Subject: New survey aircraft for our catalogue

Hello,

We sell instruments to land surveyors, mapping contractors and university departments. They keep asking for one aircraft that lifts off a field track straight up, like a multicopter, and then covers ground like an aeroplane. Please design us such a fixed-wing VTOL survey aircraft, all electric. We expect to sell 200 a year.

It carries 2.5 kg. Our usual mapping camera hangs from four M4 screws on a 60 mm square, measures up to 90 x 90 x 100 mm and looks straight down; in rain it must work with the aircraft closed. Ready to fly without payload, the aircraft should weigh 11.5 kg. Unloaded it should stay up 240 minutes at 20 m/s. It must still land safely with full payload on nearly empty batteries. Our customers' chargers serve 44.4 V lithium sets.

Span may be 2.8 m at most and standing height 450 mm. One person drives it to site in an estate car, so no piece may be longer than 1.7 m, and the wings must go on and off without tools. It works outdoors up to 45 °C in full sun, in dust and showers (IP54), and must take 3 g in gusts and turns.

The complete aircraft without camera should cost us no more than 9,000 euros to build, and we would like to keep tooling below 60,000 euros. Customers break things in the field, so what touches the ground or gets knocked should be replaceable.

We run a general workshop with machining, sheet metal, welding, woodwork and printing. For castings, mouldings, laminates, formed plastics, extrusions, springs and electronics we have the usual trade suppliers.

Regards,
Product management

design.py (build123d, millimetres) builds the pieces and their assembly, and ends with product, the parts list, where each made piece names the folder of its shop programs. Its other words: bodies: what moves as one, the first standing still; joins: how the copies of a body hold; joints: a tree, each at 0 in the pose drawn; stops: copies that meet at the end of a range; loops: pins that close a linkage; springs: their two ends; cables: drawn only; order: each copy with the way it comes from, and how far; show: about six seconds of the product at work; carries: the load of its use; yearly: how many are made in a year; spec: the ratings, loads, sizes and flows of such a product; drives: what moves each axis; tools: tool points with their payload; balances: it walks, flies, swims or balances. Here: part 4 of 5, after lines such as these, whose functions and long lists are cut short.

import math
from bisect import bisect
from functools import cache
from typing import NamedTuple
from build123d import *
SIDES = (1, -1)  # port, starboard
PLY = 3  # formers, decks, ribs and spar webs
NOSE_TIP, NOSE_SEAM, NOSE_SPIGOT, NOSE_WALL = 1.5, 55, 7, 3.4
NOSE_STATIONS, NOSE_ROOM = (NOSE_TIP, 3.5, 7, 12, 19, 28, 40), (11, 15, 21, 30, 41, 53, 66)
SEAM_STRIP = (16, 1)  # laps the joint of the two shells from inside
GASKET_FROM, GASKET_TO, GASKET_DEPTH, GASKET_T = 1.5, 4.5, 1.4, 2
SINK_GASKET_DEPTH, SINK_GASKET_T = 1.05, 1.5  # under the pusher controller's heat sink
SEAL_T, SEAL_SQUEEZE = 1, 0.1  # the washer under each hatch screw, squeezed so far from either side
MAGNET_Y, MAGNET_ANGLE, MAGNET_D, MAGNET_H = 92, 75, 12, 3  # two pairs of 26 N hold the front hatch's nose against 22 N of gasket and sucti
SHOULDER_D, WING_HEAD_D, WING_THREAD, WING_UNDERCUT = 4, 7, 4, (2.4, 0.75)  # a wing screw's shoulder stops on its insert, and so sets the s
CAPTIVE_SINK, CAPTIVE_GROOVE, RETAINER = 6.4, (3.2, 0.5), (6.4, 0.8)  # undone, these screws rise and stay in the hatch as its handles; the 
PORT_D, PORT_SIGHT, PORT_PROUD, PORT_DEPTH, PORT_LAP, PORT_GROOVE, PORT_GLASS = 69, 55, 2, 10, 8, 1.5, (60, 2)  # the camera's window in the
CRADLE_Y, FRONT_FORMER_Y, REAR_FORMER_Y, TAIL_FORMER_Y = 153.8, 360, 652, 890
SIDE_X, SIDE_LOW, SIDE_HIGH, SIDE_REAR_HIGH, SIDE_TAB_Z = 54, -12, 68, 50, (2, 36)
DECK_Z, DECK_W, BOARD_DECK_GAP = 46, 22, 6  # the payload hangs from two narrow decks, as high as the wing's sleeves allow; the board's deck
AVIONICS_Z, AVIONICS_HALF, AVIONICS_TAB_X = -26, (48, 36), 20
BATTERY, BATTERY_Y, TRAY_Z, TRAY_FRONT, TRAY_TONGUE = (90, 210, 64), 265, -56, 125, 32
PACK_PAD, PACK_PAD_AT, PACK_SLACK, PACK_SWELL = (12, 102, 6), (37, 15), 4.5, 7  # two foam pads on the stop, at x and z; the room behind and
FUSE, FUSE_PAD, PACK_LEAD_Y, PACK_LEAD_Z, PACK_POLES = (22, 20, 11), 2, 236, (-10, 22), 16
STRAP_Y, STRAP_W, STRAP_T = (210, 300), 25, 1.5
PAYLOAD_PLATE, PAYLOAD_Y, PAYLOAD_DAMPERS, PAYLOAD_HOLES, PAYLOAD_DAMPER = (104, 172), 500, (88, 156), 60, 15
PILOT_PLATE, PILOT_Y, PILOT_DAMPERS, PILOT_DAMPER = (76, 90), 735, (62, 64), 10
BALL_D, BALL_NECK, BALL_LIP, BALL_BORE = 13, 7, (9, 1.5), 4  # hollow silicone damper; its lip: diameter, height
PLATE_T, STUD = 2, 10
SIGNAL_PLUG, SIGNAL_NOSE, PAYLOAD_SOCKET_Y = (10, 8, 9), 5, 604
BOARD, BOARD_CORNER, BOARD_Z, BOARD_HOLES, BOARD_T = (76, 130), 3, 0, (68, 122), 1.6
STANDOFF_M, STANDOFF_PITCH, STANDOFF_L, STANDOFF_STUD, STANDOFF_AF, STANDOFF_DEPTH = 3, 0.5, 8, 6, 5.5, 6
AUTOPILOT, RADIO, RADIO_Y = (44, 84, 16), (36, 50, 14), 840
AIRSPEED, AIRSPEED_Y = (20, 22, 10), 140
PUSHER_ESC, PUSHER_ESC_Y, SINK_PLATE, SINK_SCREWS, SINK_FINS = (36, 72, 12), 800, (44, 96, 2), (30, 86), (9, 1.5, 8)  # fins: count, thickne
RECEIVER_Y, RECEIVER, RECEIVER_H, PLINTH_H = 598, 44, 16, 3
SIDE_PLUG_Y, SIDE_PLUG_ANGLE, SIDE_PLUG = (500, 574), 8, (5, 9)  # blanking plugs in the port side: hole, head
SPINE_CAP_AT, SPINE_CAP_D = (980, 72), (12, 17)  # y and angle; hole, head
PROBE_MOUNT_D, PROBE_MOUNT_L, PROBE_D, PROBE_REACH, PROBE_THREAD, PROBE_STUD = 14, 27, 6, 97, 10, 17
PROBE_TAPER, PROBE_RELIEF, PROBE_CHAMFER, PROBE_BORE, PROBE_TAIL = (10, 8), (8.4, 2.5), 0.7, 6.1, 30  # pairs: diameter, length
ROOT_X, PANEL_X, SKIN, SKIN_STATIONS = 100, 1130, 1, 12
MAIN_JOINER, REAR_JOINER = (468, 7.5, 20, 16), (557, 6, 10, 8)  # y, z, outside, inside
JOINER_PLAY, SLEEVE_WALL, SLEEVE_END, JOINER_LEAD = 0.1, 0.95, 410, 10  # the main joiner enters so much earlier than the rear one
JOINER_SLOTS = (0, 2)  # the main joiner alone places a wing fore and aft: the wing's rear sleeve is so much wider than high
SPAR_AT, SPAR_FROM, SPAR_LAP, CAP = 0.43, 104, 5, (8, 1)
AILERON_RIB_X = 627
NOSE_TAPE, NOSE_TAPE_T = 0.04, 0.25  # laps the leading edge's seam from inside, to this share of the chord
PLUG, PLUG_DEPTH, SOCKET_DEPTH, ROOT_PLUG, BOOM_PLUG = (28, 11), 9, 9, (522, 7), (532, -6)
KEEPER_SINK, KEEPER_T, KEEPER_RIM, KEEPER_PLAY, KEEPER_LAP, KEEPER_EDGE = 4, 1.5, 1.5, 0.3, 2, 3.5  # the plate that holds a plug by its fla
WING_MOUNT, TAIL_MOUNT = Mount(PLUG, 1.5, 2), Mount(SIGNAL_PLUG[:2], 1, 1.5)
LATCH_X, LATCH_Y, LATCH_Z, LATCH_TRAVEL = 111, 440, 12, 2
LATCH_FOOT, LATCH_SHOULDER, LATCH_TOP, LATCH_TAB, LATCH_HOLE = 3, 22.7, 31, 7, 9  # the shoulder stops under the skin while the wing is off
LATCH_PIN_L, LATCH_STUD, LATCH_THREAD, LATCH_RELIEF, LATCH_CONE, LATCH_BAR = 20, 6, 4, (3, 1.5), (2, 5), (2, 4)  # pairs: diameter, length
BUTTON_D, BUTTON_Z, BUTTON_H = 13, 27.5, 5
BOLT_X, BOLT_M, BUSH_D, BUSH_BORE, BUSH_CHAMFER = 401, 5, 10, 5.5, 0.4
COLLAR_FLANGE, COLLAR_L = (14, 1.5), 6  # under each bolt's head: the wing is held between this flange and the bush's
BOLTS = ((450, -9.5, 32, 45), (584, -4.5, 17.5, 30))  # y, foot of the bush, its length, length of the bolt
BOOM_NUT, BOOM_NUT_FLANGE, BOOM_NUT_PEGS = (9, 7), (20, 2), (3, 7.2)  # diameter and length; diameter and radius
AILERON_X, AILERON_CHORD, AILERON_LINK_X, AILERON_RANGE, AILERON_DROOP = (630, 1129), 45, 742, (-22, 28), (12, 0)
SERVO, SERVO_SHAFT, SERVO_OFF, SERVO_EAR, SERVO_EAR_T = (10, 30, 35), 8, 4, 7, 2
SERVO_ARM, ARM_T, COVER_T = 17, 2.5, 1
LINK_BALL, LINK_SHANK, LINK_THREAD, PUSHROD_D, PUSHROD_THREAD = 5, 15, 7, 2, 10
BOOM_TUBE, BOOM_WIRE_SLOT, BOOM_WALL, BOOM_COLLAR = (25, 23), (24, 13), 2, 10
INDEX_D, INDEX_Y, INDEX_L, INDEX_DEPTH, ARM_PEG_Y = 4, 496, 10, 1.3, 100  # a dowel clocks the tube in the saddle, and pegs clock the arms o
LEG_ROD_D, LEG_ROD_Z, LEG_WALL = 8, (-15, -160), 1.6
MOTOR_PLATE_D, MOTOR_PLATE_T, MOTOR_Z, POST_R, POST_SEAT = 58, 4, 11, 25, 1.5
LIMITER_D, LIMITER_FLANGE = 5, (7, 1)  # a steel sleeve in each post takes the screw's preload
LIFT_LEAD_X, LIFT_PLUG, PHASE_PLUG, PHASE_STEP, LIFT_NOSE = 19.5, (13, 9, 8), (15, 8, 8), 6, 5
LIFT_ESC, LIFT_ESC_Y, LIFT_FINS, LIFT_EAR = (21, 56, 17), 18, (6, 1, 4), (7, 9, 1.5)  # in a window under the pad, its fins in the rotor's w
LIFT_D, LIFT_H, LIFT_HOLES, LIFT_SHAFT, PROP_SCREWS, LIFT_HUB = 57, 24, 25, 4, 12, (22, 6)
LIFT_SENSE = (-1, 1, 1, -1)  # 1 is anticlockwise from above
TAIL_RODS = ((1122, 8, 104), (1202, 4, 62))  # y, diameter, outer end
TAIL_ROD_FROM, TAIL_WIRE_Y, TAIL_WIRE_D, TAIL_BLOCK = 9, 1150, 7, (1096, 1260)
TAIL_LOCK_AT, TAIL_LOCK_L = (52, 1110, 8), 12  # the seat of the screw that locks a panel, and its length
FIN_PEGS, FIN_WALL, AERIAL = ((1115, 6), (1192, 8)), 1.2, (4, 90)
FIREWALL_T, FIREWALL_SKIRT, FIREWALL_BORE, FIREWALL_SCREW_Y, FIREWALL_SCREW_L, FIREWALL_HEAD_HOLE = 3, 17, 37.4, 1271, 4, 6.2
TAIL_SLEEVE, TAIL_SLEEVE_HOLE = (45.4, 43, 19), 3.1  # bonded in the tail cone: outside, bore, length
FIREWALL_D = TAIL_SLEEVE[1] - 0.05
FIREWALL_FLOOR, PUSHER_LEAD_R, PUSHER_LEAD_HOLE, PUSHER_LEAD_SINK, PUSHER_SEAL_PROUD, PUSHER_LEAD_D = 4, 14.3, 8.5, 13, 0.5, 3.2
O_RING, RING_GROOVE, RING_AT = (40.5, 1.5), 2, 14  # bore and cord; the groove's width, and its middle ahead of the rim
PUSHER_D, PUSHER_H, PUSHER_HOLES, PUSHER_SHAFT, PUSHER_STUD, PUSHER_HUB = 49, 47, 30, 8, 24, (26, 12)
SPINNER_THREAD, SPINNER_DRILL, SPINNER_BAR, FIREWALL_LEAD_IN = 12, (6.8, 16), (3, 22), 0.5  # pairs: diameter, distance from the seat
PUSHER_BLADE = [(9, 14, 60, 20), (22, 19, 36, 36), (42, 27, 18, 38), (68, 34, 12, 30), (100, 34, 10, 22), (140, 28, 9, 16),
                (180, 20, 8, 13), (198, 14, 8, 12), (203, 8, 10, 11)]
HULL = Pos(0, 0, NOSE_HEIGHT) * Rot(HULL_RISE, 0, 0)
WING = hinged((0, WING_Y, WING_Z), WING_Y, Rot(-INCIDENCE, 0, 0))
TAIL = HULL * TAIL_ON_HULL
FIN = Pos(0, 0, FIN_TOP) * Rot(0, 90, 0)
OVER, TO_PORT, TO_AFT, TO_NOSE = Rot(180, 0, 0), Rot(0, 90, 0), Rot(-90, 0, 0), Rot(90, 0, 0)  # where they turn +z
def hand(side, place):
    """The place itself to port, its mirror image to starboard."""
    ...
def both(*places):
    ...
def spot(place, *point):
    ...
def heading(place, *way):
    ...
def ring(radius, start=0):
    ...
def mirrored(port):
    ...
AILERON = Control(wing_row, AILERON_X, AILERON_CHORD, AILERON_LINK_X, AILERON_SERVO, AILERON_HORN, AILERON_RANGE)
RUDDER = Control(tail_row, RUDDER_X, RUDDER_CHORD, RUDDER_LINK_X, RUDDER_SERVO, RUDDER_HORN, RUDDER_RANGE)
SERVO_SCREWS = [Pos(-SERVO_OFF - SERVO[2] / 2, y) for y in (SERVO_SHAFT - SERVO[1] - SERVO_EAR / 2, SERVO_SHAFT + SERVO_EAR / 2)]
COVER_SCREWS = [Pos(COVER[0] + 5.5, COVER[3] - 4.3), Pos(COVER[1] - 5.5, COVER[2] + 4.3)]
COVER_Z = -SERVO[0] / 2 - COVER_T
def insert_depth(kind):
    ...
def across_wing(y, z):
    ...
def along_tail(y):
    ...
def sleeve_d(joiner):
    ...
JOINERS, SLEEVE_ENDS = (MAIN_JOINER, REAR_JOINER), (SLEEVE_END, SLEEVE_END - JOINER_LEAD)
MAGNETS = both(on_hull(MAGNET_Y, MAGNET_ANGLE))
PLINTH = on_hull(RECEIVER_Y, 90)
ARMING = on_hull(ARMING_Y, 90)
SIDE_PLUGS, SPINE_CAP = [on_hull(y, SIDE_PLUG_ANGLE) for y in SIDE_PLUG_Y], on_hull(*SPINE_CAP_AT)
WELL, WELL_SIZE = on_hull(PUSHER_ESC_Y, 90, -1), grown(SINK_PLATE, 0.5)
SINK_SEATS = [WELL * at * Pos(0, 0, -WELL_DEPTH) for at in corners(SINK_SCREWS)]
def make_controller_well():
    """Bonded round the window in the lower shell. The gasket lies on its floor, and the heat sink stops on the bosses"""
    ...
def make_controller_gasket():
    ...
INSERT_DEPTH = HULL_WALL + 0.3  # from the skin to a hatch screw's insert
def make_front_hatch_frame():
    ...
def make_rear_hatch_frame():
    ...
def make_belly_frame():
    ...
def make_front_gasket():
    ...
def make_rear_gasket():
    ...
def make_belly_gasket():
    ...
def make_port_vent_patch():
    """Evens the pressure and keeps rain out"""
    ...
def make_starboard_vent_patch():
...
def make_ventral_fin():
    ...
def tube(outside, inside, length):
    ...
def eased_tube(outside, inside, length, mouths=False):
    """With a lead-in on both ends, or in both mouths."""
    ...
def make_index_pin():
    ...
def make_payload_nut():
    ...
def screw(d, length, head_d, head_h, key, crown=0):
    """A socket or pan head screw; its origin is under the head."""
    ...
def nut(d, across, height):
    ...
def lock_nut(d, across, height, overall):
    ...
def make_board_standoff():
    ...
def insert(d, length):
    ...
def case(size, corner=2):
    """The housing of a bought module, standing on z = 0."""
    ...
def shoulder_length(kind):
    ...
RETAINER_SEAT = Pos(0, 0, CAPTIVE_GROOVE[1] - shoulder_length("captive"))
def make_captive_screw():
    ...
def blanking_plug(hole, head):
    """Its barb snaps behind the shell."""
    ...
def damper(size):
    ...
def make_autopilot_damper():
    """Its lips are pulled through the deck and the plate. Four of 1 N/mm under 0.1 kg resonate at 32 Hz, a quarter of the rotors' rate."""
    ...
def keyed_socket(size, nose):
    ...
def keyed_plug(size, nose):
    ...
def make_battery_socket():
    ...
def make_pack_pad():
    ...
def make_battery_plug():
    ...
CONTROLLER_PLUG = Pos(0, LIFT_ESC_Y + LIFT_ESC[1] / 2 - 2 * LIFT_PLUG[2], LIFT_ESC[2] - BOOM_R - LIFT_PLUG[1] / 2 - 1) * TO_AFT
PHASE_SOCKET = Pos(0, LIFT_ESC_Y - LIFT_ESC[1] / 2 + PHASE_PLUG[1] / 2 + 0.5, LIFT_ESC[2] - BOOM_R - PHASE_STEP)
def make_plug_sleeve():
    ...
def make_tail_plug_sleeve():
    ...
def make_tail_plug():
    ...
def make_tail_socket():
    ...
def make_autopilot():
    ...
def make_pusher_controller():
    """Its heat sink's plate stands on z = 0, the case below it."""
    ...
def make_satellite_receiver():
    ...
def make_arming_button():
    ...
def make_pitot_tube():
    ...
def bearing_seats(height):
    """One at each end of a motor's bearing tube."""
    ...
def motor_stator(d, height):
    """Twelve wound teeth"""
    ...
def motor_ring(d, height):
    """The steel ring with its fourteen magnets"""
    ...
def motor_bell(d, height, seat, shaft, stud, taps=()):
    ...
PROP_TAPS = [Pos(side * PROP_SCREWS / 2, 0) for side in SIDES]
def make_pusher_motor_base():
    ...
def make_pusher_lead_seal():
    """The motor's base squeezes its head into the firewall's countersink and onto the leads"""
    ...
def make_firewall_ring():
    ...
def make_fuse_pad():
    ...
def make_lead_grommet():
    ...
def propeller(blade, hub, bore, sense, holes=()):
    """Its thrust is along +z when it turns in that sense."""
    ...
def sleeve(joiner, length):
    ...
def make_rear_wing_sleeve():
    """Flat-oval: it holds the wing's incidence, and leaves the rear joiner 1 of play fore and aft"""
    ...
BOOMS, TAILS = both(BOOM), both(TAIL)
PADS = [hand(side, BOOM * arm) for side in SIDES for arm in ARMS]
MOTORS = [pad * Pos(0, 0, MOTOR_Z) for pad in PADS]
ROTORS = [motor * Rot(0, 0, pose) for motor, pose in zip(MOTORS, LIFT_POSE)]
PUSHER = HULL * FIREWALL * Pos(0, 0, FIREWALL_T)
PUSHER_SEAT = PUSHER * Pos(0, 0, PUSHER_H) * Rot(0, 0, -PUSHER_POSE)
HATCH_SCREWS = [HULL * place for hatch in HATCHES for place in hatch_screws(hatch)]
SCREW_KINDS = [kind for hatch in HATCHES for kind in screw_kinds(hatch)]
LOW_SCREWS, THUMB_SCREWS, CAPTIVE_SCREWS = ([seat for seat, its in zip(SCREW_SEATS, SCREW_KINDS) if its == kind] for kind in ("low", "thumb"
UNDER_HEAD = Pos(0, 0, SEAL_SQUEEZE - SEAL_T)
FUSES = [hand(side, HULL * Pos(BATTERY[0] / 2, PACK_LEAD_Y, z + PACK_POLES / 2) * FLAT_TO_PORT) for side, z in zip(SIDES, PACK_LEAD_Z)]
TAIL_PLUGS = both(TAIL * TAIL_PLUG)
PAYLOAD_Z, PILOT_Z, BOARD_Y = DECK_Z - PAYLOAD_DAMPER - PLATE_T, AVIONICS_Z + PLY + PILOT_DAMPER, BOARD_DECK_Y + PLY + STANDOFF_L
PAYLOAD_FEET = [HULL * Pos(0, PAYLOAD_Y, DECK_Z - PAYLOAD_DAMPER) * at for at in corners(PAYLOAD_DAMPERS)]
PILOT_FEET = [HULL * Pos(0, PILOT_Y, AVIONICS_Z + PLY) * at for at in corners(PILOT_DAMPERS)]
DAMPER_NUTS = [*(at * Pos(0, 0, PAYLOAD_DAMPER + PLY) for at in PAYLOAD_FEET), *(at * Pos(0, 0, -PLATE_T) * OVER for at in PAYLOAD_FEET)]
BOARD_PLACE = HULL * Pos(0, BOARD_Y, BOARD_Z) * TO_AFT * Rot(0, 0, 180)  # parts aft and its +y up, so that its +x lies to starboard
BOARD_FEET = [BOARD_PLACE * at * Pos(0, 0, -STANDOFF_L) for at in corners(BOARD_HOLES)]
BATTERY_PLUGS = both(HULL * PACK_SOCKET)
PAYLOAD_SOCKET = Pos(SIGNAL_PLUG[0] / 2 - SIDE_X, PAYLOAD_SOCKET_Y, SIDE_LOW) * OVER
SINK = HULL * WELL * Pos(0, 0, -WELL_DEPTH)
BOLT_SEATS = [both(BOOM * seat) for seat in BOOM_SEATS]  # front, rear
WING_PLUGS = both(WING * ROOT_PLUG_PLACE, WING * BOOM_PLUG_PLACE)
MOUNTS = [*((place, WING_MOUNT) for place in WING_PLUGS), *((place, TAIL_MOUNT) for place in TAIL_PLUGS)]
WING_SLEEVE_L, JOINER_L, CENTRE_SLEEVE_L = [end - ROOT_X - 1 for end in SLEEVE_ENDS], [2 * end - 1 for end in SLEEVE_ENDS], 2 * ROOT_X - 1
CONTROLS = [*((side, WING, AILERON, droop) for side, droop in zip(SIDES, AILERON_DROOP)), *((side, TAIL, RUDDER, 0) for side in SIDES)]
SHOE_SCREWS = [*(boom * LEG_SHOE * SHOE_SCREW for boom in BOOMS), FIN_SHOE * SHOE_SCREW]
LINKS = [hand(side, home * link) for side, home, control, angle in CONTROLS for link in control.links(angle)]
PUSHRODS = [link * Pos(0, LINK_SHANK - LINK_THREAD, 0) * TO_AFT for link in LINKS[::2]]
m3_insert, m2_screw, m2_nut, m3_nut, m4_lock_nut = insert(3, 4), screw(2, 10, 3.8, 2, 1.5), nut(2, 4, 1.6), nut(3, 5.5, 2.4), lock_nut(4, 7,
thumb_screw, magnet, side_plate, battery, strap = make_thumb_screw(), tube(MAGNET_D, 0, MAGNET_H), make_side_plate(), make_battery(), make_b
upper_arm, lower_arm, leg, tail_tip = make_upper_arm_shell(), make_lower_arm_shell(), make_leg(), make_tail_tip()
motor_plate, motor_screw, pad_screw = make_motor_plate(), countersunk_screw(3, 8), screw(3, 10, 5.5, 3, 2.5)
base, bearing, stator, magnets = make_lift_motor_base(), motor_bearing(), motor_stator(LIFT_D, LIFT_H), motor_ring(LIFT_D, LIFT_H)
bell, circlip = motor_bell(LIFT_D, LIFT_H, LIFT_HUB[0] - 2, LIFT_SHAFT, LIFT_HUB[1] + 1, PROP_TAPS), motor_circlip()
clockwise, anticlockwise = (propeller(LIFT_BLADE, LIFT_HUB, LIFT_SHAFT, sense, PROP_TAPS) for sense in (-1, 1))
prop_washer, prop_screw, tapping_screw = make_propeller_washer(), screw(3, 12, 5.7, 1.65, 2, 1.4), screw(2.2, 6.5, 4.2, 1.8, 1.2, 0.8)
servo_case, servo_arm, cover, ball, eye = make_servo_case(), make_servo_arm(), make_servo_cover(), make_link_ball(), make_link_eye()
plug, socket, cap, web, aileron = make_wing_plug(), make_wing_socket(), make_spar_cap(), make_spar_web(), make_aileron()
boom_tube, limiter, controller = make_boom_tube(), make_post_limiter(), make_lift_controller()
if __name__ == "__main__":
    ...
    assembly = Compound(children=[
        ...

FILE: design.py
        HULL * make_front_hatch_frame(),  # Front hatch frame-1
        HULL * make_rear_hatch_frame(),  # Rear hatch frame-1
        HULL * make_belly_frame(),  # Belly frame-1
        HULL * make_front_gasket(),  # Front gasket-1
        HULL * make_rear_gasket(),  # Rear gasket-1
        HULL * make_belly_gasket(),  # Belly gasket-1
        HULL * make_port_vent_patch(),  # Port vent patch-1
        HULL * make_starboard_vent_patch(),  # Starboard vent patch-1
        *[place * UNDER_HEAD * tube(6, 3, SEAL_T) for place in LOW_SCREWS],  # Hatch seal
        *[place * UNDER_HEAD * tube(WING_HEAD_D, SHOULDER_D, SEAL_T) for place in THUMB_SCREWS + CAPTIVE_SCREWS],  # Wing screw seal
        *[place * screw(3, 8, 5.7, 1.65, 2, 1.4) for place in LOW_SCREWS],  # Hatch screw
        *[place * thumb_screw for place in THUMB_SCREWS],  # Thumb screw
        *[place * make_captive_screw() for place in CAPTIVE_SCREWS],  # Captive screw
        *[place * RETAINER_SEAT * Pos(0, 0, 0.05) * tube(RETAINER[0], CAPTIVE_GROOVE[0] + 0.1, RETAINER[1]) for place in CAPTIVE_SCREWS],  # Screw retainer
        *[place * Pos(0, 0, -insert_depth(kind)) * m3_insert for place, kind in zip(HATCH_SCREWS, SCREW_KINDS)],  # Hatch insert
        *[HULL * place * Pos(0, 0, -INSERT_DEPTH - depth) * magnet for depth in (2 * MAGNET_H + 0.05, MAGNET_H) for place in MAGNETS],  # Hatch magnet
        HULL * former_place(CRADLE_Y) * make_battery_cradle(),  # Battery cradle-1
        HULL * former_place(GATE_Y) * make_battery_gate(),  # Battery gate-1
        HULL * former_place(STOP_Y) * make_battery_stop(),  # Battery stop-1
        *[HULL * Pos(side * PACK_PAD_AT[0], STOP_Y, PACK_PAD_AT[1]) * TO_NOSE * make_pack_pad() for side in SIDES],  # Pack pad
        HULL * former_place(FRONT_FORMER_Y) * make_front_former(),  # Front former-1
        HULL * former_place(REAR_FORMER_Y) * make_rear_former(),  # Rear former-1
        HULL * former_place(TAIL_FORMER_Y) * make_tail_former(),  # Tail former-1
        *[HULL * rib_place(side, SIDE_X + PLY / 2) * side_plate for side in SIDES],  # Side plate
        *[HULL * Pos(0, y, DECK_Z) * make_payload_deck() for y in DECK_Y],  # Payload deck
        HULL * former_place(BOARD_DECK_Y) * make_board_deck(),  # Board deck-1
        HULL * Pos(0, 0, AVIONICS_Z) * make_avionics_deck(),  # Avionics deck-1
        HULL * Pos(0, 0, TRAY_Z) * make_battery_tray(),  # Battery tray-1
        HULL * Pos(0, PAYLOAD_Y, PAYLOAD_Z) * make_payload_plate(),  # Payload plate-1
        *[HULL * Pos(0, PAYLOAD_Y, PAYLOAD_Z + PLATE_T) * at * make_payload_nut() for at in PAYLOAD_NUTS],  # Payload nut
        HULL * Pos(0, PILOT_Y, PILOT_Z) * make_autopilot_plate(),  # Autopilot plate-1
        *[place * damper(PAYLOAD_DAMPER) for place in PAYLOAD_FEET],  # Payload damper
        *[place * make_autopilot_damper() for place in PILOT_FEET],  # Autopilot damper
        *[place * m4_lock_nut for place in DAMPER_NUTS],  # Damper nut
        BOARD_PLACE * make_power_board(),  # Power board-1
        *[place * make_board_standoff() for place in BOARD_FEET],  # Board standoff
        *[place * Pos(0, 0, STANDOFF_L + BOARD_T) * screw(3, 6, 5.5, 3, 2.5) for place in BOARD_FEET],  # Board screw
        *[place * Pos(0, 0, -PLY) * OVER * m3_nut for place in BOARD_FEET],  # Board nut
        *[HULL * Pos(0, BATTERY_Y, TRAY_Z + PLY + k * BATTERY[2]) * battery for k in (0, 1)],  # Battery
        *[place * make_fuse_pad() for place in FUSES],  # Fuse pad
        *[place * Pos(0, 0, FUSE_PAD) * case(FUSE) for place in FUSES],  # Pack fuse
        *[HULL * Pos(0, y, TRAY_Z) * strap for y in STRAP_Y],  # Battery strap
        *[place * make_battery_socket() for place in BATTERY_PLUGS],  # Battery socket
        HULL * make_port_socket_holder(),  # Port socket holder-1
        HULL * make_starboard_socket_holder(),  # Starboard socket holder-1
        *[place * at * screw(2.9, 9.5, 5.5, 2.4, 1.6, 1) for place in BATTERY_PLUGS for at in SOCKET_SEATS],  # Socket screw
        *[place * make_battery_plug() for place in BATTERY_PLUGS],  # Battery plug
        HULL * PAYLOAD_SOCKET * keyed_socket(SIGNAL_PLUG, SIGNAL_NOSE),  # Payload socket-1
        HULL * Pos(0, PILOT_Y, PILOT_Z + PLATE_T) * make_autopilot(),  # Autopilot-1
        HULL * Pos(0, RADIO_Y, AVIONICS_Z + PLY) * case(RADIO),  # Data radio-1
        HULL * WELL * make_controller_well(),  # Controller well-1
        SINK * Pos(0, 0, -SINK_GASKET_DEPTH) * make_controller_gasket(),  # Controller gasket-1
        SINK * make_pusher_controller(),  # Pusher controller-1
        *[HULL * place * m3_insert for place in SINK_SEATS],  # Heat sink insert
        *[HULL * place * Pos(0, 0, SINK_PLATE[2]) * screw(3, 6, 5.7, 1.65, 2, 1.4) for place in SINK_SEATS],  # Heat sink screw
        HULL * Pos(0, AIRSPEED_Y, TRAY_Z + PLY) * case(AIRSPEED),  # Airspeed sensor-1
        HULL * PLINTH * make_receiver_plinth(),  # Receiver plinth-1
        HULL * PLINTH * Pos(0, 0, PLINTH_H) * make_satellite_receiver(),  # Satellite receiver-1
        HULL * ARMING * Pos(0, 0, 0.05) * make_arming_button(),  # Arming button-1
        *[HULL * place * blanking_plug(*SIDE_PLUG) for place in SIDE_PLUGS],  # Side plug
        HULL * SPINE_CAP * blanking_plug(*SPINE_CAP_D),  # Spine cap-1
        HULL * Pos(0, NOSE_TIP, 0) * TO_NOSE * make_probe_mount(),  # Probe mount-1
        HULL * Pos(0, NOSE_ROOM[0], 0) * TO_AFT * nut(PROBE_THREAD, 16, 5),  # Probe nut-1
        HULL * Pos(0, NOSE_TIP, 0) * TO_NOSE * make_pitot_tube(),  # Pitot tube-1
        WING * across_wing(*MAIN_JOINER[:2]) * Pos(0, 0, -CENTRE_SLEEVE_L / 2) * sleeve(MAIN_JOINER, CENTRE_SLEEVE_L),  # Main centre sleeve-1
        WING * across_wing(*REAR_JOINER[:2]) * Pos(0, 0, -CENTRE_SLEEVE_L / 2) * sleeve(REAR_JOINER, CENTRE_SLEEVE_L),  # Rear centre sleeve-1
        WING * across_wing(*MAIN_JOINER[:2]) * Pos(0, 0, -JOINER_L[0] / 2) * eased_tube(*MAIN_JOINER[2:], JOINER_L[0]),  # Main joiner-1
        WING * across_wing(*REAR_JOINER[:2]) * Pos(0, 0, -JOINER_L[1] / 2) * eased_tube(*REAR_JOINER[2:], JOINER_L[1]),  # Rear joiner-1
        WING * make_port_fairing(),  # Port fairing-1
        WING * make_starboard_fairing(),  # Starboard fairing-1
        *[place * insert(4, 6) for place in both(WING * LATCH_PIN)],  # Latch insert
        *[place * make_latch_pin() for place in both(WING * LATCH_PIN)],  # Latch pin
        *[place * plug for place in WING_PLUGS],  # Wing plug
        *[place * make_plug_sleeve() for place in WING_PLUGS],  # Plug sleeve
        *[place * Pos(0, 0, -KEEPER_SINK) * make_wing_plug_keeper() for place in WING_PLUGS],  # Wing plug keeper
        *[place * at * tapping_screw for place, mount in MOUNTS for at in keeper_screws(mount)],  # Keeper screw
        *[place * socket for place in WING_PLUGS],  # Wing socket
        WING * make_port_upper_skin(),  # Port upper skin-1
        WING * make_port_lower_skin(),  # Port lower skin-1
        WING * make_starboard_upper_skin(),  # Starboard upper skin-1
        WING * make_starboard_lower_skin(),  # Starboard lower skin-1
        WING * make_port_wing_tip(),  # Port wing tip-1
        WING * make_starboard_wing_tip(),  # Starboard wing tip-1
        WING * make_port_root_rib(),  # Port root rib-1

        WING * make_starboard_root_rib(),  # Starboard root rib-1
        WING * make_port_boom_rib(),  # Port boom rib-1
        WING * make_starboard_boom_rib(),  # Starboard boom rib-1
        *[WING * rib_place(side, AILERON_RIB_X) * make_aileron_rib() for side in SIDES],  # Aileron rib
        WING * make_port_inner_core(),  # Port inner core-1
        WING * make_port_outer_core(),  # Port outer core-1
        WING * make_starboard_inner_core(),  # Starboard inner core-1
        WING * make_starboard_outer_core(),  # Starboard outer core-1
        WING * nose_tape("inner"),  # Port inner nose tape-1
        WING * nose_tape("outer"),  # Port outer nose tape-1
        WING * mirrored(nose_tape("inner")),  # Starboard inner nose tape-1
        WING * mirrored(nose_tape("outer")),  # Starboard outer nose tape-1
        *[WING * web_place(side) * web for side in SIDES],  # Spar web
        *[WING * place * cap for place in both(*CAPS)],  # Spar cap
        *[place * make_rear_spar() for place in both(WING * AILERON.hinge * Pos(AILERON_MID, 0, 0))],  # Rear spar
        *[place * sleeve(MAIN_JOINER, WING_SLEEVE_L[0]) for place in both(WING * across_wing(*MAIN_JOINER[:2]) * Pos(0, 0, ROOT_X + 1))],  # Main wing sleeve
        *[place * make_rear_wing_sleeve() for place in both(WING * across_wing(*REAR_JOINER[:2]) * Pos(0, 0, ROOT_X + 1))],  # Rear wing sleeve
        *[WING * Pos(0, LATCH_Y, 0) * rib_place(side, LATCH_X) * make_latch_plate() for side in SIDES],  # Latch plate
        *[place * make_latch_spring() for place in both(WING * Pos(LATCH_X, LATCH_Y, SPRING_SEAT))],  # Latch spring
        *[place * make_latch_button() for place in both(WING * Pos(LATCH_X, LATCH_Y, BUTTON_Z))],  # Latch button
        *[WING * Pos(side * LATCH_X, 0, 0) * make_root_lug() for side in SIDES],  # Root lug
        *[place * make_front_bush() for place in BOLT_SEATS[0]],  # Front bush
        *[place * make_rear_bush() for place in BOLT_SEATS[1]],  # Rear bush
        *[place * Pos(0, 0, bolt[2]) * make_bolt_collar() for bolt, seats in zip(BOLTS, BOLT_SEATS) for place in seats],  # Bolt collar
        *[place * Pos(0, 0, BOLTS[0][2] + COLLAR_L) * screw(BOLT_M, BOLTS[0][3], 8.5, 5, 4) for place in BOLT_SEATS[0]],  # Front boom bolt
        *[place * Pos(0, 0, BOLTS[1][2] + COLLAR_L) * screw(BOLT_M, BOLTS[1][3], 8.5, 5, 4) for place in BOLT_SEATS[1]],  # Rear boom bolt
        *[place * Pos(0, 0, -BOOM_NUT[1]) * make_boom_nut() for seats in BOLT_SEATS for place in seats],  # Boom nut
        WING * make_port_servo_frame(),  # Port servo frame-1
        WING * make_starboard_servo_frame(),  # Starboard servo frame-1
        *[hand(side, WING * AILERON.surface(droop) * Pos(AILERON_MID, 0, 0)) * aileron for side, droop in zip(SIDES, AILERON_DROOP)],  # Aileron
        *[hand(side, WING * AILERON.surface(droop)) * make_aileron_horn() for side, droop in zip(SIDES, AILERON_DROOP)],  # Aileron horn
        WING * AILERON.hinge * Pos(AILERON_MID, 0, 0) * make_port_aileron_hinge(),  # Port aileron hinge-1
        hand(-1, WING * AILERON.hinge * Pos(AILERON_MID, 0, 0)) * make_starboard_aileron_hinge(),  # Starboard aileron hinge-1
        *[hand(side, home * control.servo * TO_PORT) * servo_case for side, home, control, _ in CONTROLS],  # Servo case
        *[hand(side, home * control.arm(angle) * TO_PORT) * Rot(0, 0, 90 - 90 * side) * servo_arm for side, home, control, angle in CONTROLS],  # Servo arm
        *[hand(side, home * control.servo * Pos(0, 0, COVER_Z + COVER_T / 2)) * Rot(0, 90 - 90 * side, 0) * cover for side, home, control, _ in CONTROLS],  # Servo cover
        *[hand(side, home * control.servo * at * Pos(0, 0, -SERVO_EAR_T / 2) * OVER) * tapping_screw for side, home, control, _ in CONTROLS for at in SERVO_SCREWS],  # Servo screw
        *[hand(side, home * control.servo * at * Pos(0, 0, COVER_Z) * OVER) * tapping_screw for side, home, control, _ in CONTROLS for at in COVER_SCREWS],  # Cover screw
        *[place * ball for place in LINKS],  # Link ball
        *[place * eye for place in LINKS],  # Link eye
        *[place * make_aileron_pushrod() for place in PUSHRODS[:2]],  # Aileron pushrod
        *[place * make_ruddervator_pushrod() for place in PUSHRODS[2:]],  # Ruddervator pushrod
        *[place * Pos(0, LINK_SHANK, 0) * TO_AFT * m2_nut for place in LINKS],  # Pushrod nut
        *[place * Pos(0, 0, LINK_BALL / 2) * m2_screw for place in LINKS],  # Link screw
        *[place * Pos(0, 0, -LINK_BALL / 2 - ARM_T) * OVER * lock_nut(2, 4, 1.6, 2.2) for place in LINKS],  # Link nut
        BOOMS[0] * make_port_saddle(),  # Port saddle-1
        BOOMS[1] * make_starboard_saddle(),  # Starboard saddle-1
        *[place * upper_arm for place in PADS],  # Upper arm shell
        *[place * lower_arm for place in PADS],  # Lower arm shell
        *[boom * leg for boom in BOOMS],  # Leg
        *[boom * LEG_ROD * eased_tube(LEG_ROD_D, 0, LEG_ROD_L) for boom in BOOMS],  # Leg rod
        *[boom * boom_tube for boom in BOOMS],  # Boom tube
        *[boom * INDEX_PIN * make_index_pin() for boom in BOOMS],  # Index pin
        *[boom * LEG_SHOE * make_leg_shoe() for boom in BOOMS],  # Leg shoe
        *[place * tapping_screw for place in SHOE_SCREWS],  # Shoe screw
        *[pad * Pos(0, 0, MOTOR_SEAT) * motor_plate for pad in PADS],  # Motor plate
        *[pad * at * Pos(0, 0, POST_SEAT) * limiter for pad in PADS for at in POSTS],  # Post limiter
        *[pad * at * Pos(0, 0, POST_SEAT - LIMITER_FLANGE[1]) * OVER * pad_screw for pad in PADS for at in POSTS],  # Pad screw
        *[pad * at * Pos(0, 0, MOTOR_SEAT + 0.09) * OVER * motor_screw for pad in PADS for at in ring(LIFT_HOLES / 2, 45)],  # Lift motor screw
        *[pad * controller for pad in PADS],  # Lift controller
        *[pad * at * Pos(0, 0, -LIFT_EAR[2]) * OVER * tapping_screw for pad in PADS for at in EARS],  # Controller screw
        *[pad * CONTROLLER_PLUG * keyed_plug(LIFT_PLUG, LIFT_NOSE) for pad in PADS],  # Controller plug
        *[pad * PHASE_SOCKET * keyed_plug(PHASE_PLUG, LIFT_NOSE) for pad in PADS],  # Phase plug
        *[pad * Pos(LIFT_LEAD_X, 0, MOTOR_SEAT) * make_lead_grommet() for pad in PADS],  # Lead grommet
        *[place * base for place in MOTORS],  # Lift motor base
        *[place * seat * bearing for place in MOTORS for seat in bearing_seats(LIFT_H)],  # Lift motor bearing
        *[place * stator for place in MOTORS],  # Lift motor stator
        *[place * magnets for place in ROTORS],  # Lift motor ring
        *[place * bell for place in ROTORS],  # Lift motor bell
        *[place * circlip for place in ROTORS],  # Lift motor circlip
        *[place * Pos(0, 0, LIFT_H) * clockwise for place, sense in zip(ROTORS, LIFT_SENSE) if sense < 0],  # Clockwise propeller
        *[place * Pos(0, 0, LIFT_H) * anticlockwise for place, sense in zip(ROTORS, LIFT_SENSE) if sense > 0],  # Anticlockwise propeller
        *[place * Pos(0, 0, LIFT_H + LIFT_HUB[1]) * prop_washer for place in ROTORS],  # Propeller washer
        *[place * at * Pos(0, 0, LIFT_H + LIFT_HUB[1] + 1.5) * prop_screw for place in ROTORS for at in PROP_TAPS],  # Propeller screw
        HULL * make_tail_block(),  # Tail block-1
        HULL * make_fin_block(),  # Fin block-1
        TAILS[0] * make_port_tail_root(),  # Port tail root-1
        TAILS[1] * make_starboard_tail_root(),  # Starboard tail root-1
        *[place * make_tail_rod() for place in both(HULL * along_tail(TAIL_RODS[0][0]) * Pos(0, 0, TAIL_ROD_FROM))],  # Tail rod
        *[place * eased_tube(TAIL_RODS[1][1], 0, TAIL_PIN_L) for place in both(HULL * along_tail(TAIL_RODS[1][0]) * Pos(0, 0, TAIL_ROD_FROM))],  # Tail pin
        *[place * make_tail_plug() for place in TAIL_PLUGS],  # Tail plug
        *[place * make_tail_plug_sleeve() for place in TAIL_PLUGS],  # Tail plug sleeve
        *[place * Pos(0, 0, -KEEPER_SINK) * make_tail_plug_keeper() for place in TAIL_PLUGS],  # Tail plug keeper
        *[place * make_tail_socket() for place in TAIL_PLUGS],  # Tail socket
        TAILS[0] * make_port_tail_panel(),  # Port tail panel-1
        TAILS[1] * make_starboard_tail_panel(),  # Starboard tail panel-1
        *[tail * Rot(0, 90 - 90 * side, 0) * tail_tip for tail, side in zip(TAILS, SIDES)],  # Tail tip
        TAILS[0] * make_port_ruddervator(),  # Port ruddervator-1
        TAILS[1] * make_starboard_ruddervator(),  # Starboard ruddervator-1
        *[place * make_ruddervator_hinge() for place in both(TAIL * RUDDER.hinge * Pos(RUDDER_MID, 0, 0))],  # Ruddervator hinge
        *[place * make_ruddervator_horn() for place in both(TAIL * RUDDER.hinge)],  # Ruddervator horn
        *[place * m3_insert for place in both(TAIL * TAIL_LOCK)],  # Tail insert
        *[place * tube(7, 3.2, 0.5) for place in both(TAIL * TAIL_LOCK)],  # Tail washer
        *[place * screw(3, TAIL_LOCK_L, 5.5, 3, 2.5) for place in both(TAIL * TAIL_LOCK * Pos(0, 0, 0.5))],  # Tail screw
        FIN * make_ventral_fin(),  # Ventral fin-1
        FIN_SHOE * make_fin_shoe(),  # Fin shoe-1
        HULL * fin_peg(FIN_PEGS[1][0]) * OVER * tube(AERIAL[0], 0, AERIAL[1]),  # Fin aerial-1
        HULL * FIREWALL * make_firewall_sleeve(),  # Firewall sleeve-1
        HULL * FIREWALL * make_firewall(),  # Firewall-1
        HULL * FIREWALL * Pos(0, 0, -RING_AT) * make_firewall_ring(),  # Firewall ring-1
        HULL * FIREWALL * PUSHER_LEAD * Pos(0, 0, FIREWALL_SEAT) * make_pusher_lead_seal(),  # Pusher lead seal-1
        *[HULL * FIREWALL * place * screw(3, FIREWALL_SCREW_L, 5.7, 1.65, 2, 1.4) for place in FIREWALL_TAPS],  # Firewall screw
        *[HULL * FIREWALL * at * Pos(0, 0, FIREWALL_SEAT) * OVER * screw(4, 8, 7, 4, 3) for at in ring(PUSHER_HOLES / 2)],  # Pusher motor screw
        PUSHER * make_pusher_motor_base(),  # Pusher motor base-1
        *[PUSHER * seat * bearing for seat in bearing_seats(PUSHER_H)],  # Pusher motor bearing
        PUSHER * motor_stator(PUSHER_D, PUSHER_H),  # Pusher motor stator-1
        PUSHER * motor_ring(PUSHER_D, PUSHER_H),  # Pusher motor ring-1
        PUSHER * motor_bell(PUSHER_D, PUSHER_H, PUSHER_HUB[0] - 2, PUSHER_SHAFT, PUSHER_STUD),  # Pusher motor bell-1
        PUSHER * circlip,  # Pusher motor circlip-1
        PUSHER_SEAT * Pos(0, 0, PUSHER_HUB[1]) * OVER * propeller(PUSHER_BLADE, PUSHER_HUB, PUSHER_SHAFT, -1),  # Pusher propeller-1
        PUSHER_SEAT * Pos(0, 0, PUSHER_HUB[1]) * tube(24, 8.4, 2),  # Pusher washer-1
        PUSHER_SEAT * Pos(0, 0, PUSHER_HUB[1] + 2) * make_spinner(),  # Spinner-1
    ])


# ---------------------------------------------------------------- the product

def made(material, finish, **more):
    return {"material": material, "finish": finish, **more}


def bought(name, material, finish, grams, **more):
    return {"bought": name, "material": material, "finish": finish, "grams": round(grams, 1), **more}


def carbon(outside, inside, length):
    name = f"carbon fibre tube {outside:g} x {inside:g}" if inside else f"carbon fibre rod {outside:g}"
    return bought(f"{name}, {length:g} long", "carbon fibre", "black plastic", 1.55e-3 * math.pi / 4 * (outside ** 2 - inside ** 2) * length)


def thread(d, pitch, start, end, male=False):
    return {"male": male, "d": d, "pitch": pitch, "from": list(start), "to": list(end)}


def taps(places, d, pitch, start, end):
    return [thread(d, pitch, spot(at, 0, 0, start), spot(at, 0, 0, end)) for at in places]


def each(name, *numbers):
    return [f"{name}-{k}" for k in numbers]


def nth(name, count, k):
    """The k-th set of so many copies."""
    return each(name, *range(count * k + 1, count * k + count + 1))


HANDS = ("Port", "Starboard")
WHITE, BLACK = "white paint", "black plastic"
LIFT_MOTOR = "brushless outrunner motor 5212, 260 KV, 12S, 28 A continuous, 37 A peak, shaft 4"
PUSHER_MOTOR = "brushless outrunner motor 4130, 220 KV, 12S, 36 A continuous, 58 A peak, shaft M8"
WING_SERVO, BALL_LINK = "thin wing servo 30 x 10 x 35, metal gears 300:1, 6 V, 1 N m, with plug-in lead", "ball link M2"
MADE = {
    **{name: made("ASA", WHITE) for name in ("Lower shell", "Upper shell", "Front hatch", "Rear hatch", "Belly cover", "Servo cover", "Upper arm shell", "Lower arm shell")},
    **{f"{hand_} {name}": made("ASA", WHITE) for hand_ in HANDS for name in ("upper skin", "lower skin")},
    **{f"{hand_} {name}": made("PA12", WHITE) for hand_ in HANDS for name in ("fairing", "wing tip", "saddle", "tail root", "tail panel", "ruddervator")},
    **{f"{hand_} {name}": made("PA12", "grey plastic") for hand_ in HANDS for name in ("root rib", "servo frame", "socket holder")},
    **{f"{hand_} boom rib": made("PA12", "white plastic") for hand_ in HANDS},
    **{f"{hand_} {bay} core": made("foam", "white foam") for hand_ in HANDS for bay in CORES},
    **{name: made("PA12", WHITE) for name in ("Nose cone", "Receiver plinth", "Leg", "Tail tip", "Ventral fin")},
    **{name: made("PA12", "white plastic") for name in ("Leg shoe", "Fin shoe", "Root lug", "Window frame", "Controller well")},
    **{name: made("PA12", "grey plastic") for name in ("Front hatch frame", "Rear hatch frame", "Belly frame", "Front hatch rim", "Rear hatch rim", "Belly rim", "Tail block", "Fin block")},
    **{name: made("PA12", BLACK) for name in ("Latch button", "Aileron horn", "Ruddervator horn")},
    **{name: made("plywood", "plywood") for name in ("Battery cradle", "Front former", "Rear former", "Tail former", "Side plate", "Payload deck", "Avionics deck",
                                                     "Board deck", "Battery tray", "Battery gate", "Battery stop", "Aileron rib", "Spar web")},
    **{name: made("aluminium 6061-T6", "black anodised") for name in ("Payload plate", "Autopilot plate", "Latch plate", "Wing plug keeper", "Tail plug keeper", "Firewall sleeve")},
    **{name: made("aluminium 6061-T6", "grey anodised") for name in ("Front bush", "Rear bush", "Bolt collar")},
    "Boom nut": made("aluminium 7075-T6", "grey anodised", threads=[thread(BOLT_M, 0.8, (0, 0, 0), (0, 0, BOOM_NUT[1]))]),
    "Tail rod": made("aluminium 7075-T6", "grey anodised"),
    "Aileron": made("spruce", WHITE),
    "Rear spar": made("spruce", WHITE),
    "Power board": made("FR4", "green"),
    "Latch spring": made("stainless steel 304", "stainless steel"),
    "Latch pin": made("stainless steel 303", "stainless steel", threads=[thread(LATCH_THREAD, 0.7, (0, 0, -LATCH_STUD), (0, 0, -LATCH_RELIEF[1]), True)]),
    **{f"{name} pushrod": made("stainless steel 304", "stainless steel",
                               threads=[thread(PUSHROD_D, 0.4, (0, 0, z), (0, 0, z + PUSHROD_THREAD), True) for z in (0, control.pushrod - PUSHROD_THREAD)])
       for name, control in (("Aileron", AILERON), ("Ruddervator", RUDDER))},
    "Motor plate": made("aluminium 6061-T6", "black anodised", threads=taps(POSTS, 3, 0.5, 0, MOTOR_PLATE_T)),
    "Firewall": made("aluminium 6061-T6", "black anodised", threads=taps(FIREWALL_TAPS, 3, 0.5, *((d - TAIL_SLEEVE[0]) / 2 for d in (FIREWALL_D, FIREWALL_BORE)))),
    "Spinner": made("aluminium 6061-T6", "aluminium", threads=[thread(PUSHER_SHAFT, 1.25, (0, 0, 0), (0, 0, SPINNER_THREAD))]),
    "Probe mount": made("aluminium 6061-T6", "black anodised", threads=[thread(PROBE_THREAD, 1, (0, 0, -PROBE_STUD), (0, 0, -PROBE_RELIEF[1]), True)]),
}
# Each screw or plain nut on a metal thread has a dry locking patch, since liquid locker cracks ASA; it isn't drawn
STANDARD = {
    "Hatch insert": "INSERT M3x4", "Heat sink insert": "INSERT M3x4", "Tail insert": "INSERT M3x4", "Latch insert": "INSERT M4x6", "Payload nut": "CLINCH M4",
    "Index pin": f"ISO2338 {INDEX_D}x{INDEX_L}", "Tail washer": "ISO7089 M3", "Heat sink screw": "ISO7380 M3x6",
    "Hatch magnet": f"MAGNET {MAGNET_D}x{MAGNET_H}", "Damper nut": "ISO10511 M4", "Board nut": "ISO4032 M3", "Link nut": "ISO10511 M2", "Pushrod nut": "ISO4032 M2",
    "Probe nut": "ISO4035 M10x1", "Board screw": "ISO4762 M3x6", "Link screw": "ISO4762 M2x10", "Pad screw": "ISO4762 M3x10",
    "Front boom bolt": f"ISO4762 M{BOLT_M}x{BOLTS[0][3]}", "Rear boom bolt": f"ISO4762 M{BOLT_M}x{BOLTS[1][3]}", "Tail screw": f"ISO4762 M3x{TAIL_LOCK_L}",
    "Pusher motor screw": "ISO4762 M4x8", "Lift motor screw": "ISO10642 M3x8", "Propeller screw": "ISO7380 M3x12", "Firewall screw": f"ISO7380 M3x{FIREWALL_SCREW_L}",
    "Firewall ring": f"ORING {O_RING[0]}x{O_RING[1]}",
    "Servo screw": "TAPPING 2.2x6.5", "Cover screw": "TAPPING 2.2x6.5", "Shoe screw": "TAPPING 2.2x6.5", "Controller screw": "TAPPING 2.2x6.5",
    "Keeper screw": "TAPPING 2.2x6.5", "Socket screw": "TAPPING 2.9x9.5",
}
DARK_SCREWS = ("Front boom bolt", "Rear boom bolt", "Tail screw", "Propeller screw", "Firewall screw", "Shoe screw", "Link screw")
BOUGHT = {
    **{name: {"bought": size, **({"finish": "blackened steel"} if name in DARK_SCREWS else {})} for name, size in STANDARD.items()},
    **{f"{name} gasket": bought(f"self-adhesive closed-cell EPDM foam tape {GASKET_TO - GASKET_FROM:g} x {GASKET_T}, soft (15 kPa), cut to length", "foam", "black foam", 1) for name in ("Front", "Rear", "Belly")},
    "Controller gasket": bought(f"self-adhesive closed-cell EPDM foam tape 2 x {SINK_GASKET_T}, cut to length", "foam", "black foam", 1),
    **{name: bought("aramid hinge tape 12 x 0.25, cut to length", "fabric", "white fabric", 1.5, flexible=True)
       for name in ("Port aileron hinge", "Starboard aileron hinge", "Ruddervator hinge")},
    **{f"{hand_} {bay} nose tape": bought(f"glass fabric tape 25 x {NOSE_TAPE_T}, cut to length", "fabric", "white fabric", 0.006 * (end - start), flexible=True)
       for hand_ in HANDS for bay, (start, end) in CORES.items()},
    **{f"{hand_} seam strip": bought(f"ASA strip {SEAM_STRIP[0]} x {SEAM_STRIP[1]}, cut to length", "ASA", "white plastic", 18, flexible=True) for hand_ in HANDS},
    "Payload damper": bought(f"rubber buffer mount {PAYLOAD_DAMPER} x {PAYLOAD_DAMPER} M4, two studs {STUD} mm", "rubber NR", "black rubber", 8,
                             threads=[thread(4, 0.7, (0, 0, z), (0, 0, z + STUD), True) for z in (-STUD, PAYLOAD_DAMPER)]),
    "Autopilot damper": bought(f"hollow damper ball {BALL_D} for {BALL_NECK} holes, silicone 30 Shore A, 1 N/mm", "silicone", "blue rubber", 0.9),
    "Window glass": bought(f"optical window {PORT_GLASS[0]} x {PORT_GLASS[1]}, toughened and coated", "glass", "clear", 14),
    **{name: bought(f"self-adhesive EPDM sponge tape {mount.sponge} thick, cut to length", "foam", "black foam", grams) for name, mount, grams in (("Plug sleeve", WING_MOUNT, 0.2), ("Tail plug sleeve", TAIL_MOUNT, 0.1))},
    "Pack pad": bought(f"self-adhesive soft PU foam tape {PACK_PAD[0]} x {PACK_PAD[2]}, 10 kPa at 25%, cut to length", "foam", "black foam", 0.8),
    "Post limiter": bought(f"flanged compression limiter for M3, {LIMITER_D} x {MOTOR_SEAT - POST_SEAT}", "stainless steel 304", "stainless steel", 0.7),
    "Hatch screw": {"bought": "ISO7380 M3x8", "finish": WHITE},
    **{f"{kind.capitalize()} screw": bought(f"{name} M3, shoulder {SHOULDER_D} x {shoulder_length(kind):.1f}, stainless steel A2-70 with a white PA6 wing", "stainless steel 304", "white plastic", grams,
                                            threads=[thread(3, 0.5, *((0, 0, -shoulder_length(kind) - WING_UNDERCUT[1] - z) for z in (0, WING_THREAD)), True)])
       for kind, name, grams in (("thumb", "wing screw", 1.1), ("captive", "captive wing screw", 1.7))},
    "Screw retainer": bought(f"push-on retaining washer for a groove of {CAPTIVE_GROOVE[0]}", "PA6", "white plastic", 0.1, flexible=True),
    "Side plug": bought(f"blanking plug for a hole of {SIDE_PLUG[0]}", "TPE", "black rubber", 0.2),
    "Spine cap": bought(f"blanking plug for a hole of {SPINE_CAP_D[0]}", "TPE", "white rubber", 0.7),
    **{f"{hand_} vent patch": bought("self-adhesive ePTFE vent membrane 47 x 11", "fabric", "black fabric", 0.3, flexible=True) for hand_ in HANDS},
    "Hatch seal": bought("sealing washer 6 x 3 x 1", "silicone", "white rubber", 0.1),
    "Wing screw seal": bought(f"sealing washer {WING_HEAD_D} x {SHOULDER_D} x {SEAL_T}", "silicone", "white rubber", 0.1),
    "Pusher lead seal": bought(f"cone cable seal {PUSHER_LEAD_SINK} x {PUSHER_LEAD_HOLE} for three leads of {PUSHER_LEAD_D}", "rubber EPDM", "black rubber", 0.4),
    "Lead grommet": bought("sleeve grommet 9 x 7", "rubber EPDM", "black rubber", 0.3),
    "Board standoff": bought(f"male-female hexagon standoff M3 x {STANDOFF_L} + 6, 5.5 across flats, brass", "brass", "brass", 1.8,
                             threads=[thread(3, 0.5, (0, 0, -0.75), (0, 0, -6), True), thread(3, 0.5, (0, 0, STANDOFF_L), (0, 0, STANDOFF_L - 6))]),
    "Battery": bought("lithium polymer pack 6S 22.2 V 25 Ah, with balance plug, protection and thermistor", "lithium polymer cells", "dark blue plastic", 2480),
    "Pack fuse": bought("fuse 125 A 58 V in a capped holder", "PBT-GF30", "red plastic", 16),
    "Fuse pad": bought(f"double-sided foam tape {FUSE[0]} x {FUSE[1]} x {FUSE_PAD}", "foam", "black foam", 0.2),
    "Battery strap": bought(f"hook-and-loop strap {STRAP_W} x 500", "fabric", "black fabric", 9, flexible=True),
    "Battery socket": bought("flanged anti-spark battery socket, two 8 mm contacts, 150 A, 250 A for 10 s", "PA6-GF30", "yellow plastic", 23),
    "Battery plug": bought("battery plug, two 8 mm contacts, 150 A, 250 A for 10 s", "PA6-GF30", "yellow plastic", 20),
    **{f"Wing {half}": bought(f"sealed mixed {name} {PLUG[0]} x {PLUG[1]}, 2 x 80 A and 5 signal contacts", "PBT-GF30", BLACK, grams) for half, name, grams in (("plug", "flanged plug", 7.7), ("socket", "socket", 7))},
    **{f"Tail {half}": bought(f"sealed blind-mate signal {name}, 4 contacts, 3 A", "PA6", BLACK, grams) for half, name, grams in (("plug", "plug with flange", 1.4), ("socket", "socket", 1))},
    "Payload socket": bought("sealed signal socket, 4 contacts, 3 A", "PA6", BLACK, 1),
    "Controller plug": bought("sealed mixed plug IP67, 2 x 45 A and 2 signal contacts, with face and wire seals", "PA6", "yellow plastic", 2.5),
    "Phase plug": bought("sealed right-angle plug IP67, 3 x 45 A, with crimp contacts that latch in its housing", "PA6", "yellow plastic", 3),
    "Autopilot": bought("autopilot with IMU, barometer and 14 outputs, 5 V 3 W", "aluminium", "orange anodised", 60),
    "Data radio": bought("data and control radio 900 MHz, 30 km, 5 V 4 W", "aluminium", "black anodised", 40),
    "Airspeed sensor": bought("differential pressure airspeed sensor, 5 V 0.05 W", "ABS", BLACK, 8),
    "Satellite receiver": bought("GNSS receiver with patch antenna and compass, 5 V 0.5 W", "ABS", BLACK, 35),
    "Arming button": bought("sealed arming push button 7 mm with lamp, 5 V", "PA6", "dark grey plastic", 3),
    "Fin aerial": bought("rod aerial 900 MHz", "copper in PVC", BLACK, 5),

    "Pitot tube": bought(f"pitot-static tube {PROBE_D} x {PROBE_TAIL + NOSE_TIP + PROBE_REACH:.0f}", "aluminium", "grey anodised", 7),
    "Lift controller": bought("brushless speed controller 12S 60 A, sensorless, potted, with heat sink and two sealed sockets", "aluminium", "aluminium", 42),
    "Pusher controller": bought("brushless speed controller 12S 80 A, sensorless, potted, with flanged heat sink", "aluminium", "aluminium", 105),
    "Lift motor base": bought(LIFT_MOTOR, "aluminium 7075", "black anodised", 28, threads=taps(ring(LIFT_HOLES / 2, 45), 3, 0.5, 0, 4.5)),
    "Lift motor bearing": bought(LIFT_MOTOR, "bearing steel 100Cr6", "steel", 3.5),
    "Lift motor stator": bought(LIFT_MOTOR, "copper on silicon steel", "copper", 100),
    "Lift motor ring": bought(LIFT_MOTOR, "steel and magnets", "black anodised", 50),
    "Lift motor bell": bought(LIFT_MOTOR, "aluminium and steel", "aluminium", 25, threads=taps(PROP_TAPS, 3, 0.5, LIFT_H, LIFT_H - 5.5)),
    "Lift motor circlip": bought(LIFT_MOTOR, "spring steel", "blackened steel", 0.3),
    "Pusher motor base": bought(PUSHER_MOTOR, "aluminium 7075", "black anodised", 38, threads=taps(ring(PUSHER_HOLES / 2), 4, 0.7, 0, 4)),
    "Pusher motor bearing": bought(PUSHER_MOTOR, "bearing steel 100Cr6", "steel", 3.5),
    "Pusher motor stator": bought(PUSHER_MOTOR, "copper on silicon steel", "copper", 190),
    "Pusher motor ring": bought(PUSHER_MOTOR, "steel and magnets", "black anodised", 100),
    "Pusher motor bell": bought(PUSHER_MOTOR, "aluminium and steel", "black anodised", 50,
                                threads=[thread(PUSHER_SHAFT, 1.25, (0, 0, PUSHER_H + PUSHER_HUB[1]), (0, 0, PUSHER_H + PUSHER_STUD), True)]),
    "Pusher motor circlip": bought(PUSHER_MOTOR, "spring steel", "blackened steel", 0.3),
    "Clockwise propeller": bought("carbon propeller 16 x 5.4, clockwise", "carbon fibre", BLACK, 27),
    "Anticlockwise propeller": bought("carbon propeller 16 x 5.4, anticlockwise", "carbon fibre", BLACK, 27),
    "Pusher propeller": bought("carbon propeller 16 x 10", "carbon fibre", BLACK, 45),
    "Propeller washer": bought("propeller clamp washer 20, two M3 at 12", "aluminium", "black anodised", 1.1),
    "Pusher washer": bought("propeller washer 24 x 8.4 x 2", "aluminium", "aluminium", 2.2),
    "Servo case": bought(WING_SERVO, "aluminium", "grey anodised", 24),
    "Servo arm": bought(WING_SERVO, "aluminium", "black anodised", 3),
    "Link ball": bought(BALL_LINK, "brass", "brass", 0.4),
    "Link eye": bought(BALL_LINK, "PA6", BLACK, 0.3, threads=[thread(2, 0.4, (0, LINK_SHANK, 0), (0, LINK_SHANK - LINK_THREAD - 1.5, 0))]),
    "Spar cap": bought(f"carbon fibre strip {CAP[0]} x {CAP[1]}, {SPAR_LENGTH} long", "carbon fibre", BLACK, 1.55e-3 * CAP[0] * CAP[1] * SPAR_LENGTH),
    **{f"{name} joiner": carbon(*joiner[2:], length) for name, joiner, length in zip(("Main", "Rear"), JOINERS, JOINER_L)},
    **{f"{name} sleeve": carbon(sleeve_d(joiner), joiner[2] + JOINER_PLAY, length)
       for name, joiner, length in (("Main centre", MAIN_JOINER, CENTRE_SLEEVE_L), ("Rear centre", REAR_JOINER, CENTRE_SLEEVE_L), ("Main wing", MAIN_JOINER, WING_SLEEVE_L[0]))},
    "Rear wing sleeve": bought(f"flat-oval carbon fibre tube {sleeve_d(REAR_JOINER) + JOINER_SLOTS[1]:g} x {sleeve_d(REAR_JOINER):g}, wall {SLEEVE_WALL}, {WING_SLEEVE_L[1]} long", "carbon fibre", BLACK,
                               1.55e-3 * SLEEVE_WALL * (math.pi * (sleeve_d(REAR_JOINER) - SLEEVE_WALL) + 2 * JOINER_SLOTS[1]) * WING_SLEEVE_L[1]),
    "Boom tube": carbon(*BOOM_TUBE, BOOM_TUBE_Y[1] - BOOM_TUBE_Y[0]),
    "Leg rod": carbon(LEG_ROD_D, 0, LEG_ROD_L),
    "Tail pin": carbon(TAIL_RODS[1][1], 0, TAIL_PIN_L),
}

ROTOR_NAMES = [f"{hand_.lower()} {end} rotor" for hand_ in HANDS for end in ("front", "rear")]
MOTOR_PARTS = ("base", "stator", "ring", "bell", "circlip")
ROTOR_PROPS = ("Clockwise propeller-1", "Anticlockwise propeller-1", "Anticlockwise propeller-2", "Clockwise propeller-2")
CONTROL_NAMES = [f"{hand_.lower()} {surface}" for surface in ("aileron", "ruddervator") for hand_ in HANDS]
SURFACES = (("Aileron-1", "Aileron horn-1", "Port aileron hinge-1", "Rear spar-1"), ("Aileron-2", "Aileron horn-2", "Starboard aileron hinge-1", "Rear spar-2"),
            ("Port ruddervator-1", "Ruddervator horn-1", "Ruddervator hinge-1", "Port tail panel-1"),
            ("Starboard ruddervator-1", "Ruddervator horn-2", "Ruddervator hinge-2", "Starboard tail panel-1"))  # surface, horn, hinge tape, fixed edge
PUSHROD_NAMES = [*each("Aileron pushrod", 1, 2), *each("Ruddervator pushrod", 1, 2)]
bodies, joints, loops, drives, stops, springs = {"airframe": []}, [], [], [], [], []


def hinge(name, on, place, axis, **more):
    joints.append({"name": name, "type": "hinge", "on": on, "moves": name, "at": place.position, "axis": heading(place, *axis), **more})


# The pusher gives 74 N with 2.2 N m.
for k, name in enumerate(ROTOR_NAMES):
    bodies[name] = [f"Lift motor ring-{k + 1}", f"Lift motor bell-{k + 1}", f"Lift motor circlip-{k + 1}", ROTOR_PROPS[k], f"Propeller washer-{k + 1}", *nth("Propeller screw", 2, k)]
    hinge(name, "airframe", MOTORS[k] * Pos(0, 0, LIFT_H / 2), (0, 0, LIFT_SENSE[k]))
    drives.append({"joint": name, "by": [f"Lift motor stator-{k + 1}", f"Lift motor ring-{k + 1}"], "rated": 1, "peak": 1.3, "speed": 9300 * 6})
bodies["pusher"] = ["Pusher motor ring-1", "Pusher motor bell-1", "Pusher motor circlip-1", "Pusher propeller-1", "Pusher washer-1", "Spinner-1"]
hinge("pusher", "airframe", PUSHER * Pos(0, 0, PUSHER_H / 2), (0, 0, 1))
drives.append({"joint": "pusher", "by": ["Pusher motor stator-1", "Pusher motor ring-1"], "rated": 1.5, "peak": 2.4, "speed": 8500 * 6})

for k, (name, (side, home, control, angle)) in enumerate(zip(CONTROL_NAMES, CONTROLS)):
    at_arm, at_horn = ([f"Link {part}-{2 * k + end}" for part in ("ball", "screw", "nut")] for end in (1, 2))
    bodies[name] = [*SURFACES[k][:2], *at_horn]
    bodies[f"{name} servo"] = [f"Servo arm-{k + 1}", *at_arm]
    bodies[f"{name} pushrod"] = [PUSHROD_NAMES[k], *nth("Link eye", 2, k), *nth("Pushrod nut", 2, k)]
    hinge(f"{name} servo", "airframe", hand(side, home * control.servo * Pos(-SERVO_OFF - 3, 0, 0)), (-1, 0, 0),
          range=[round(control.arm_angle(end) - control.arm_angle(angle), 1) for end in control.throw])
    hinge(f"{name} pushrod", f"{name} servo", LINKS[2 * k], (0, 0, 1))  # both ball links turn about parallel axes only
    hinge(name, "airframe", hand(side, home * control.hinge), (-1, 0, 0), range=[end - angle for end in control.throw], flexes=SURFACES[k][2])
    loops.append({"between": [f"{name} pushrod", name], "at": LINKS[2 * k + 1].position, "axis": heading(LINKS[2 * k + 1], 0, 0, 1)})
    drives.append({"joint": f"{name} servo", "by": [f"Servo case-{k + 1}", f"Servo arm-{k + 1}"], "rated": 0.35, "peak": 1, "speed": 400})

for k, (hand_, place) in enumerate(zip(HANDS, both(WING * Pos(LATCH_X, LATCH_Y, 0))), 1):
    name = f"{hand_.lower()} latch"
    bodies[name] = [f"Latch plate-{k}", f"Latch button-{k}"]
    joints.append({"name": name, "type": "slide", "on": "airframe", "moves": name, "at": spot(place, 0, 0, LATCH_Z), "axis": heading(place, 0, 0, -1), "range": [0, LATCH_TRAVEL]})
    stops += [{"joint": name, "at": 0, "between": [f"Latch plate-{k}", f"Latch pin-{k}"]}, {"joint": name, "at": LATCH_TRAVEL, "between": [f"Latch plate-{k}", f"{hand_} root rib-1"]}]
    springs.append({"copy": f"Latch spring-{k}", "from": ["airframe", spot(place, 0, 0, SPRING_SEAT)], "to": [name, spot(place, 0, 0, LATCH_FOOT)]})


def joined(how, first, *others):
    return [[first, other, how] for other in others]


FORMERS = ("Front former-1", "Rear former-1", "Tail former-1")
VENT_PATCHES = [f"{hand_} vent patch-1" for hand_ in HANDS]
SEAM_STRIPS = [f"{hand_} seam strip-1" for hand_ in HANDS]
CENTRE_SLEEVES = ("Main centre sleeve-1", "Rear centre sleeve-1")
HATCH_SETS = (("Front hatch-1", "Front hatch frame-1", "Front gasket-1", (1, 2)), ("Rear hatch-1", "Rear hatch frame-1", "Rear gasket-1", (3, 4, 5, 6)),
              ("Belly cover-1", "Belly frame-1", "Belly gasket-1", (7, 8, 9, 10)))
HATCH_RIMS = ("Front hatch rim-1", "Rear hatch rim-1", "Belly rim-1")
# "glue" is also the mounting tape that holds radio, autopilot and sensors and peels off, and the sealant under the probe's mount
# "press" is also a knurled insert melted in, a clinch nut into whose undercut the plate flows, and a plug held by its sprung contacts; "tie" is a hook-and-loop strap drawn tight
joins = [
    *joined("glue", "Lower shell-1", "Upper shell-1", "Nose cone-1", "Belly frame-1", "Battery cradle-1", *FORMERS, "Ventral fin-1", "Fin block-1", "Tail block-1", "Controller well-1", *VENT_PATCHES),
    *(join for lap in SEAM_STRIPS for join in joined("glue", lap, "Lower shell-1", "Upper shell-1", "Belly frame-1", *FORMERS[:2])),
    *joined("glue", "Upper shell-1", "Nose cone-1", "Front hatch frame-1", "Rear hatch frame-1", *FORMERS, "Tail block-1", "Receiver plinth-1", "Arming button-1"),
    *(join for _, frame, tape, numbers in HATCH_SETS for join in joined("glue", frame, tape) + joined("press", frame, *each("Hatch insert", *numbers))),
    *joined("glue", "Front hatch frame-1", *nth("Hatch magnet", 2, 0)), *joined("glue", "Front hatch-1", *nth("Hatch magnet", 2, 1)),
    *([f"Hatch magnet-{k}", f"Hatch magnet-{k + 2}", "magnet"] for k in (1, 2)),
    *(join for plate in each("Side plate", 1, 2) for join in joined("glue", plate, *FORMERS[:2], *each("Payload deck", 1, 2), "Board deck-1", "Battery stop-1", *CENTRE_SLEEVES)),
    *joined("glue", "Avionics deck-1", *FORMERS[1:], "Data radio-1"),
    ["Controller well-1", "Controller gasket-1", "glue"], *joined("press", "Controller well-1", *nth("Heat sink insert", 4, 0)),
    *joined("glue", "Window frame-1", "Belly cover-1", "Window glass-1"), *joined("snap", "Upper shell-1", *each("Side plug", 1, 2), "Spine cap-1"),
    *joined("press", "Payload plate-1", *nth("Payload nut", 4, 0)),
    *(join for ball_ in nth("Autopilot damper", 4, 0) for join in joined("snap", ball_, "Avionics deck-1", "Autopilot plate-1")),
    *([f"Screw retainer-{k}", f"Captive screw-{k}", "snap"] for k in range(1, len(CAPTIVE_SCREWS) + 1)),
    *joined("glue", "Battery tray-1", "Battery cradle-1", "Front former-1", "Battery stop-1", "Airspeed sensor-1"),
    *(join for k, hand_ in enumerate(HANDS, 1) for join in joined("glue", f"{hand_} socket holder-1", f"Side plate-{k}", "Upper shell-1")),
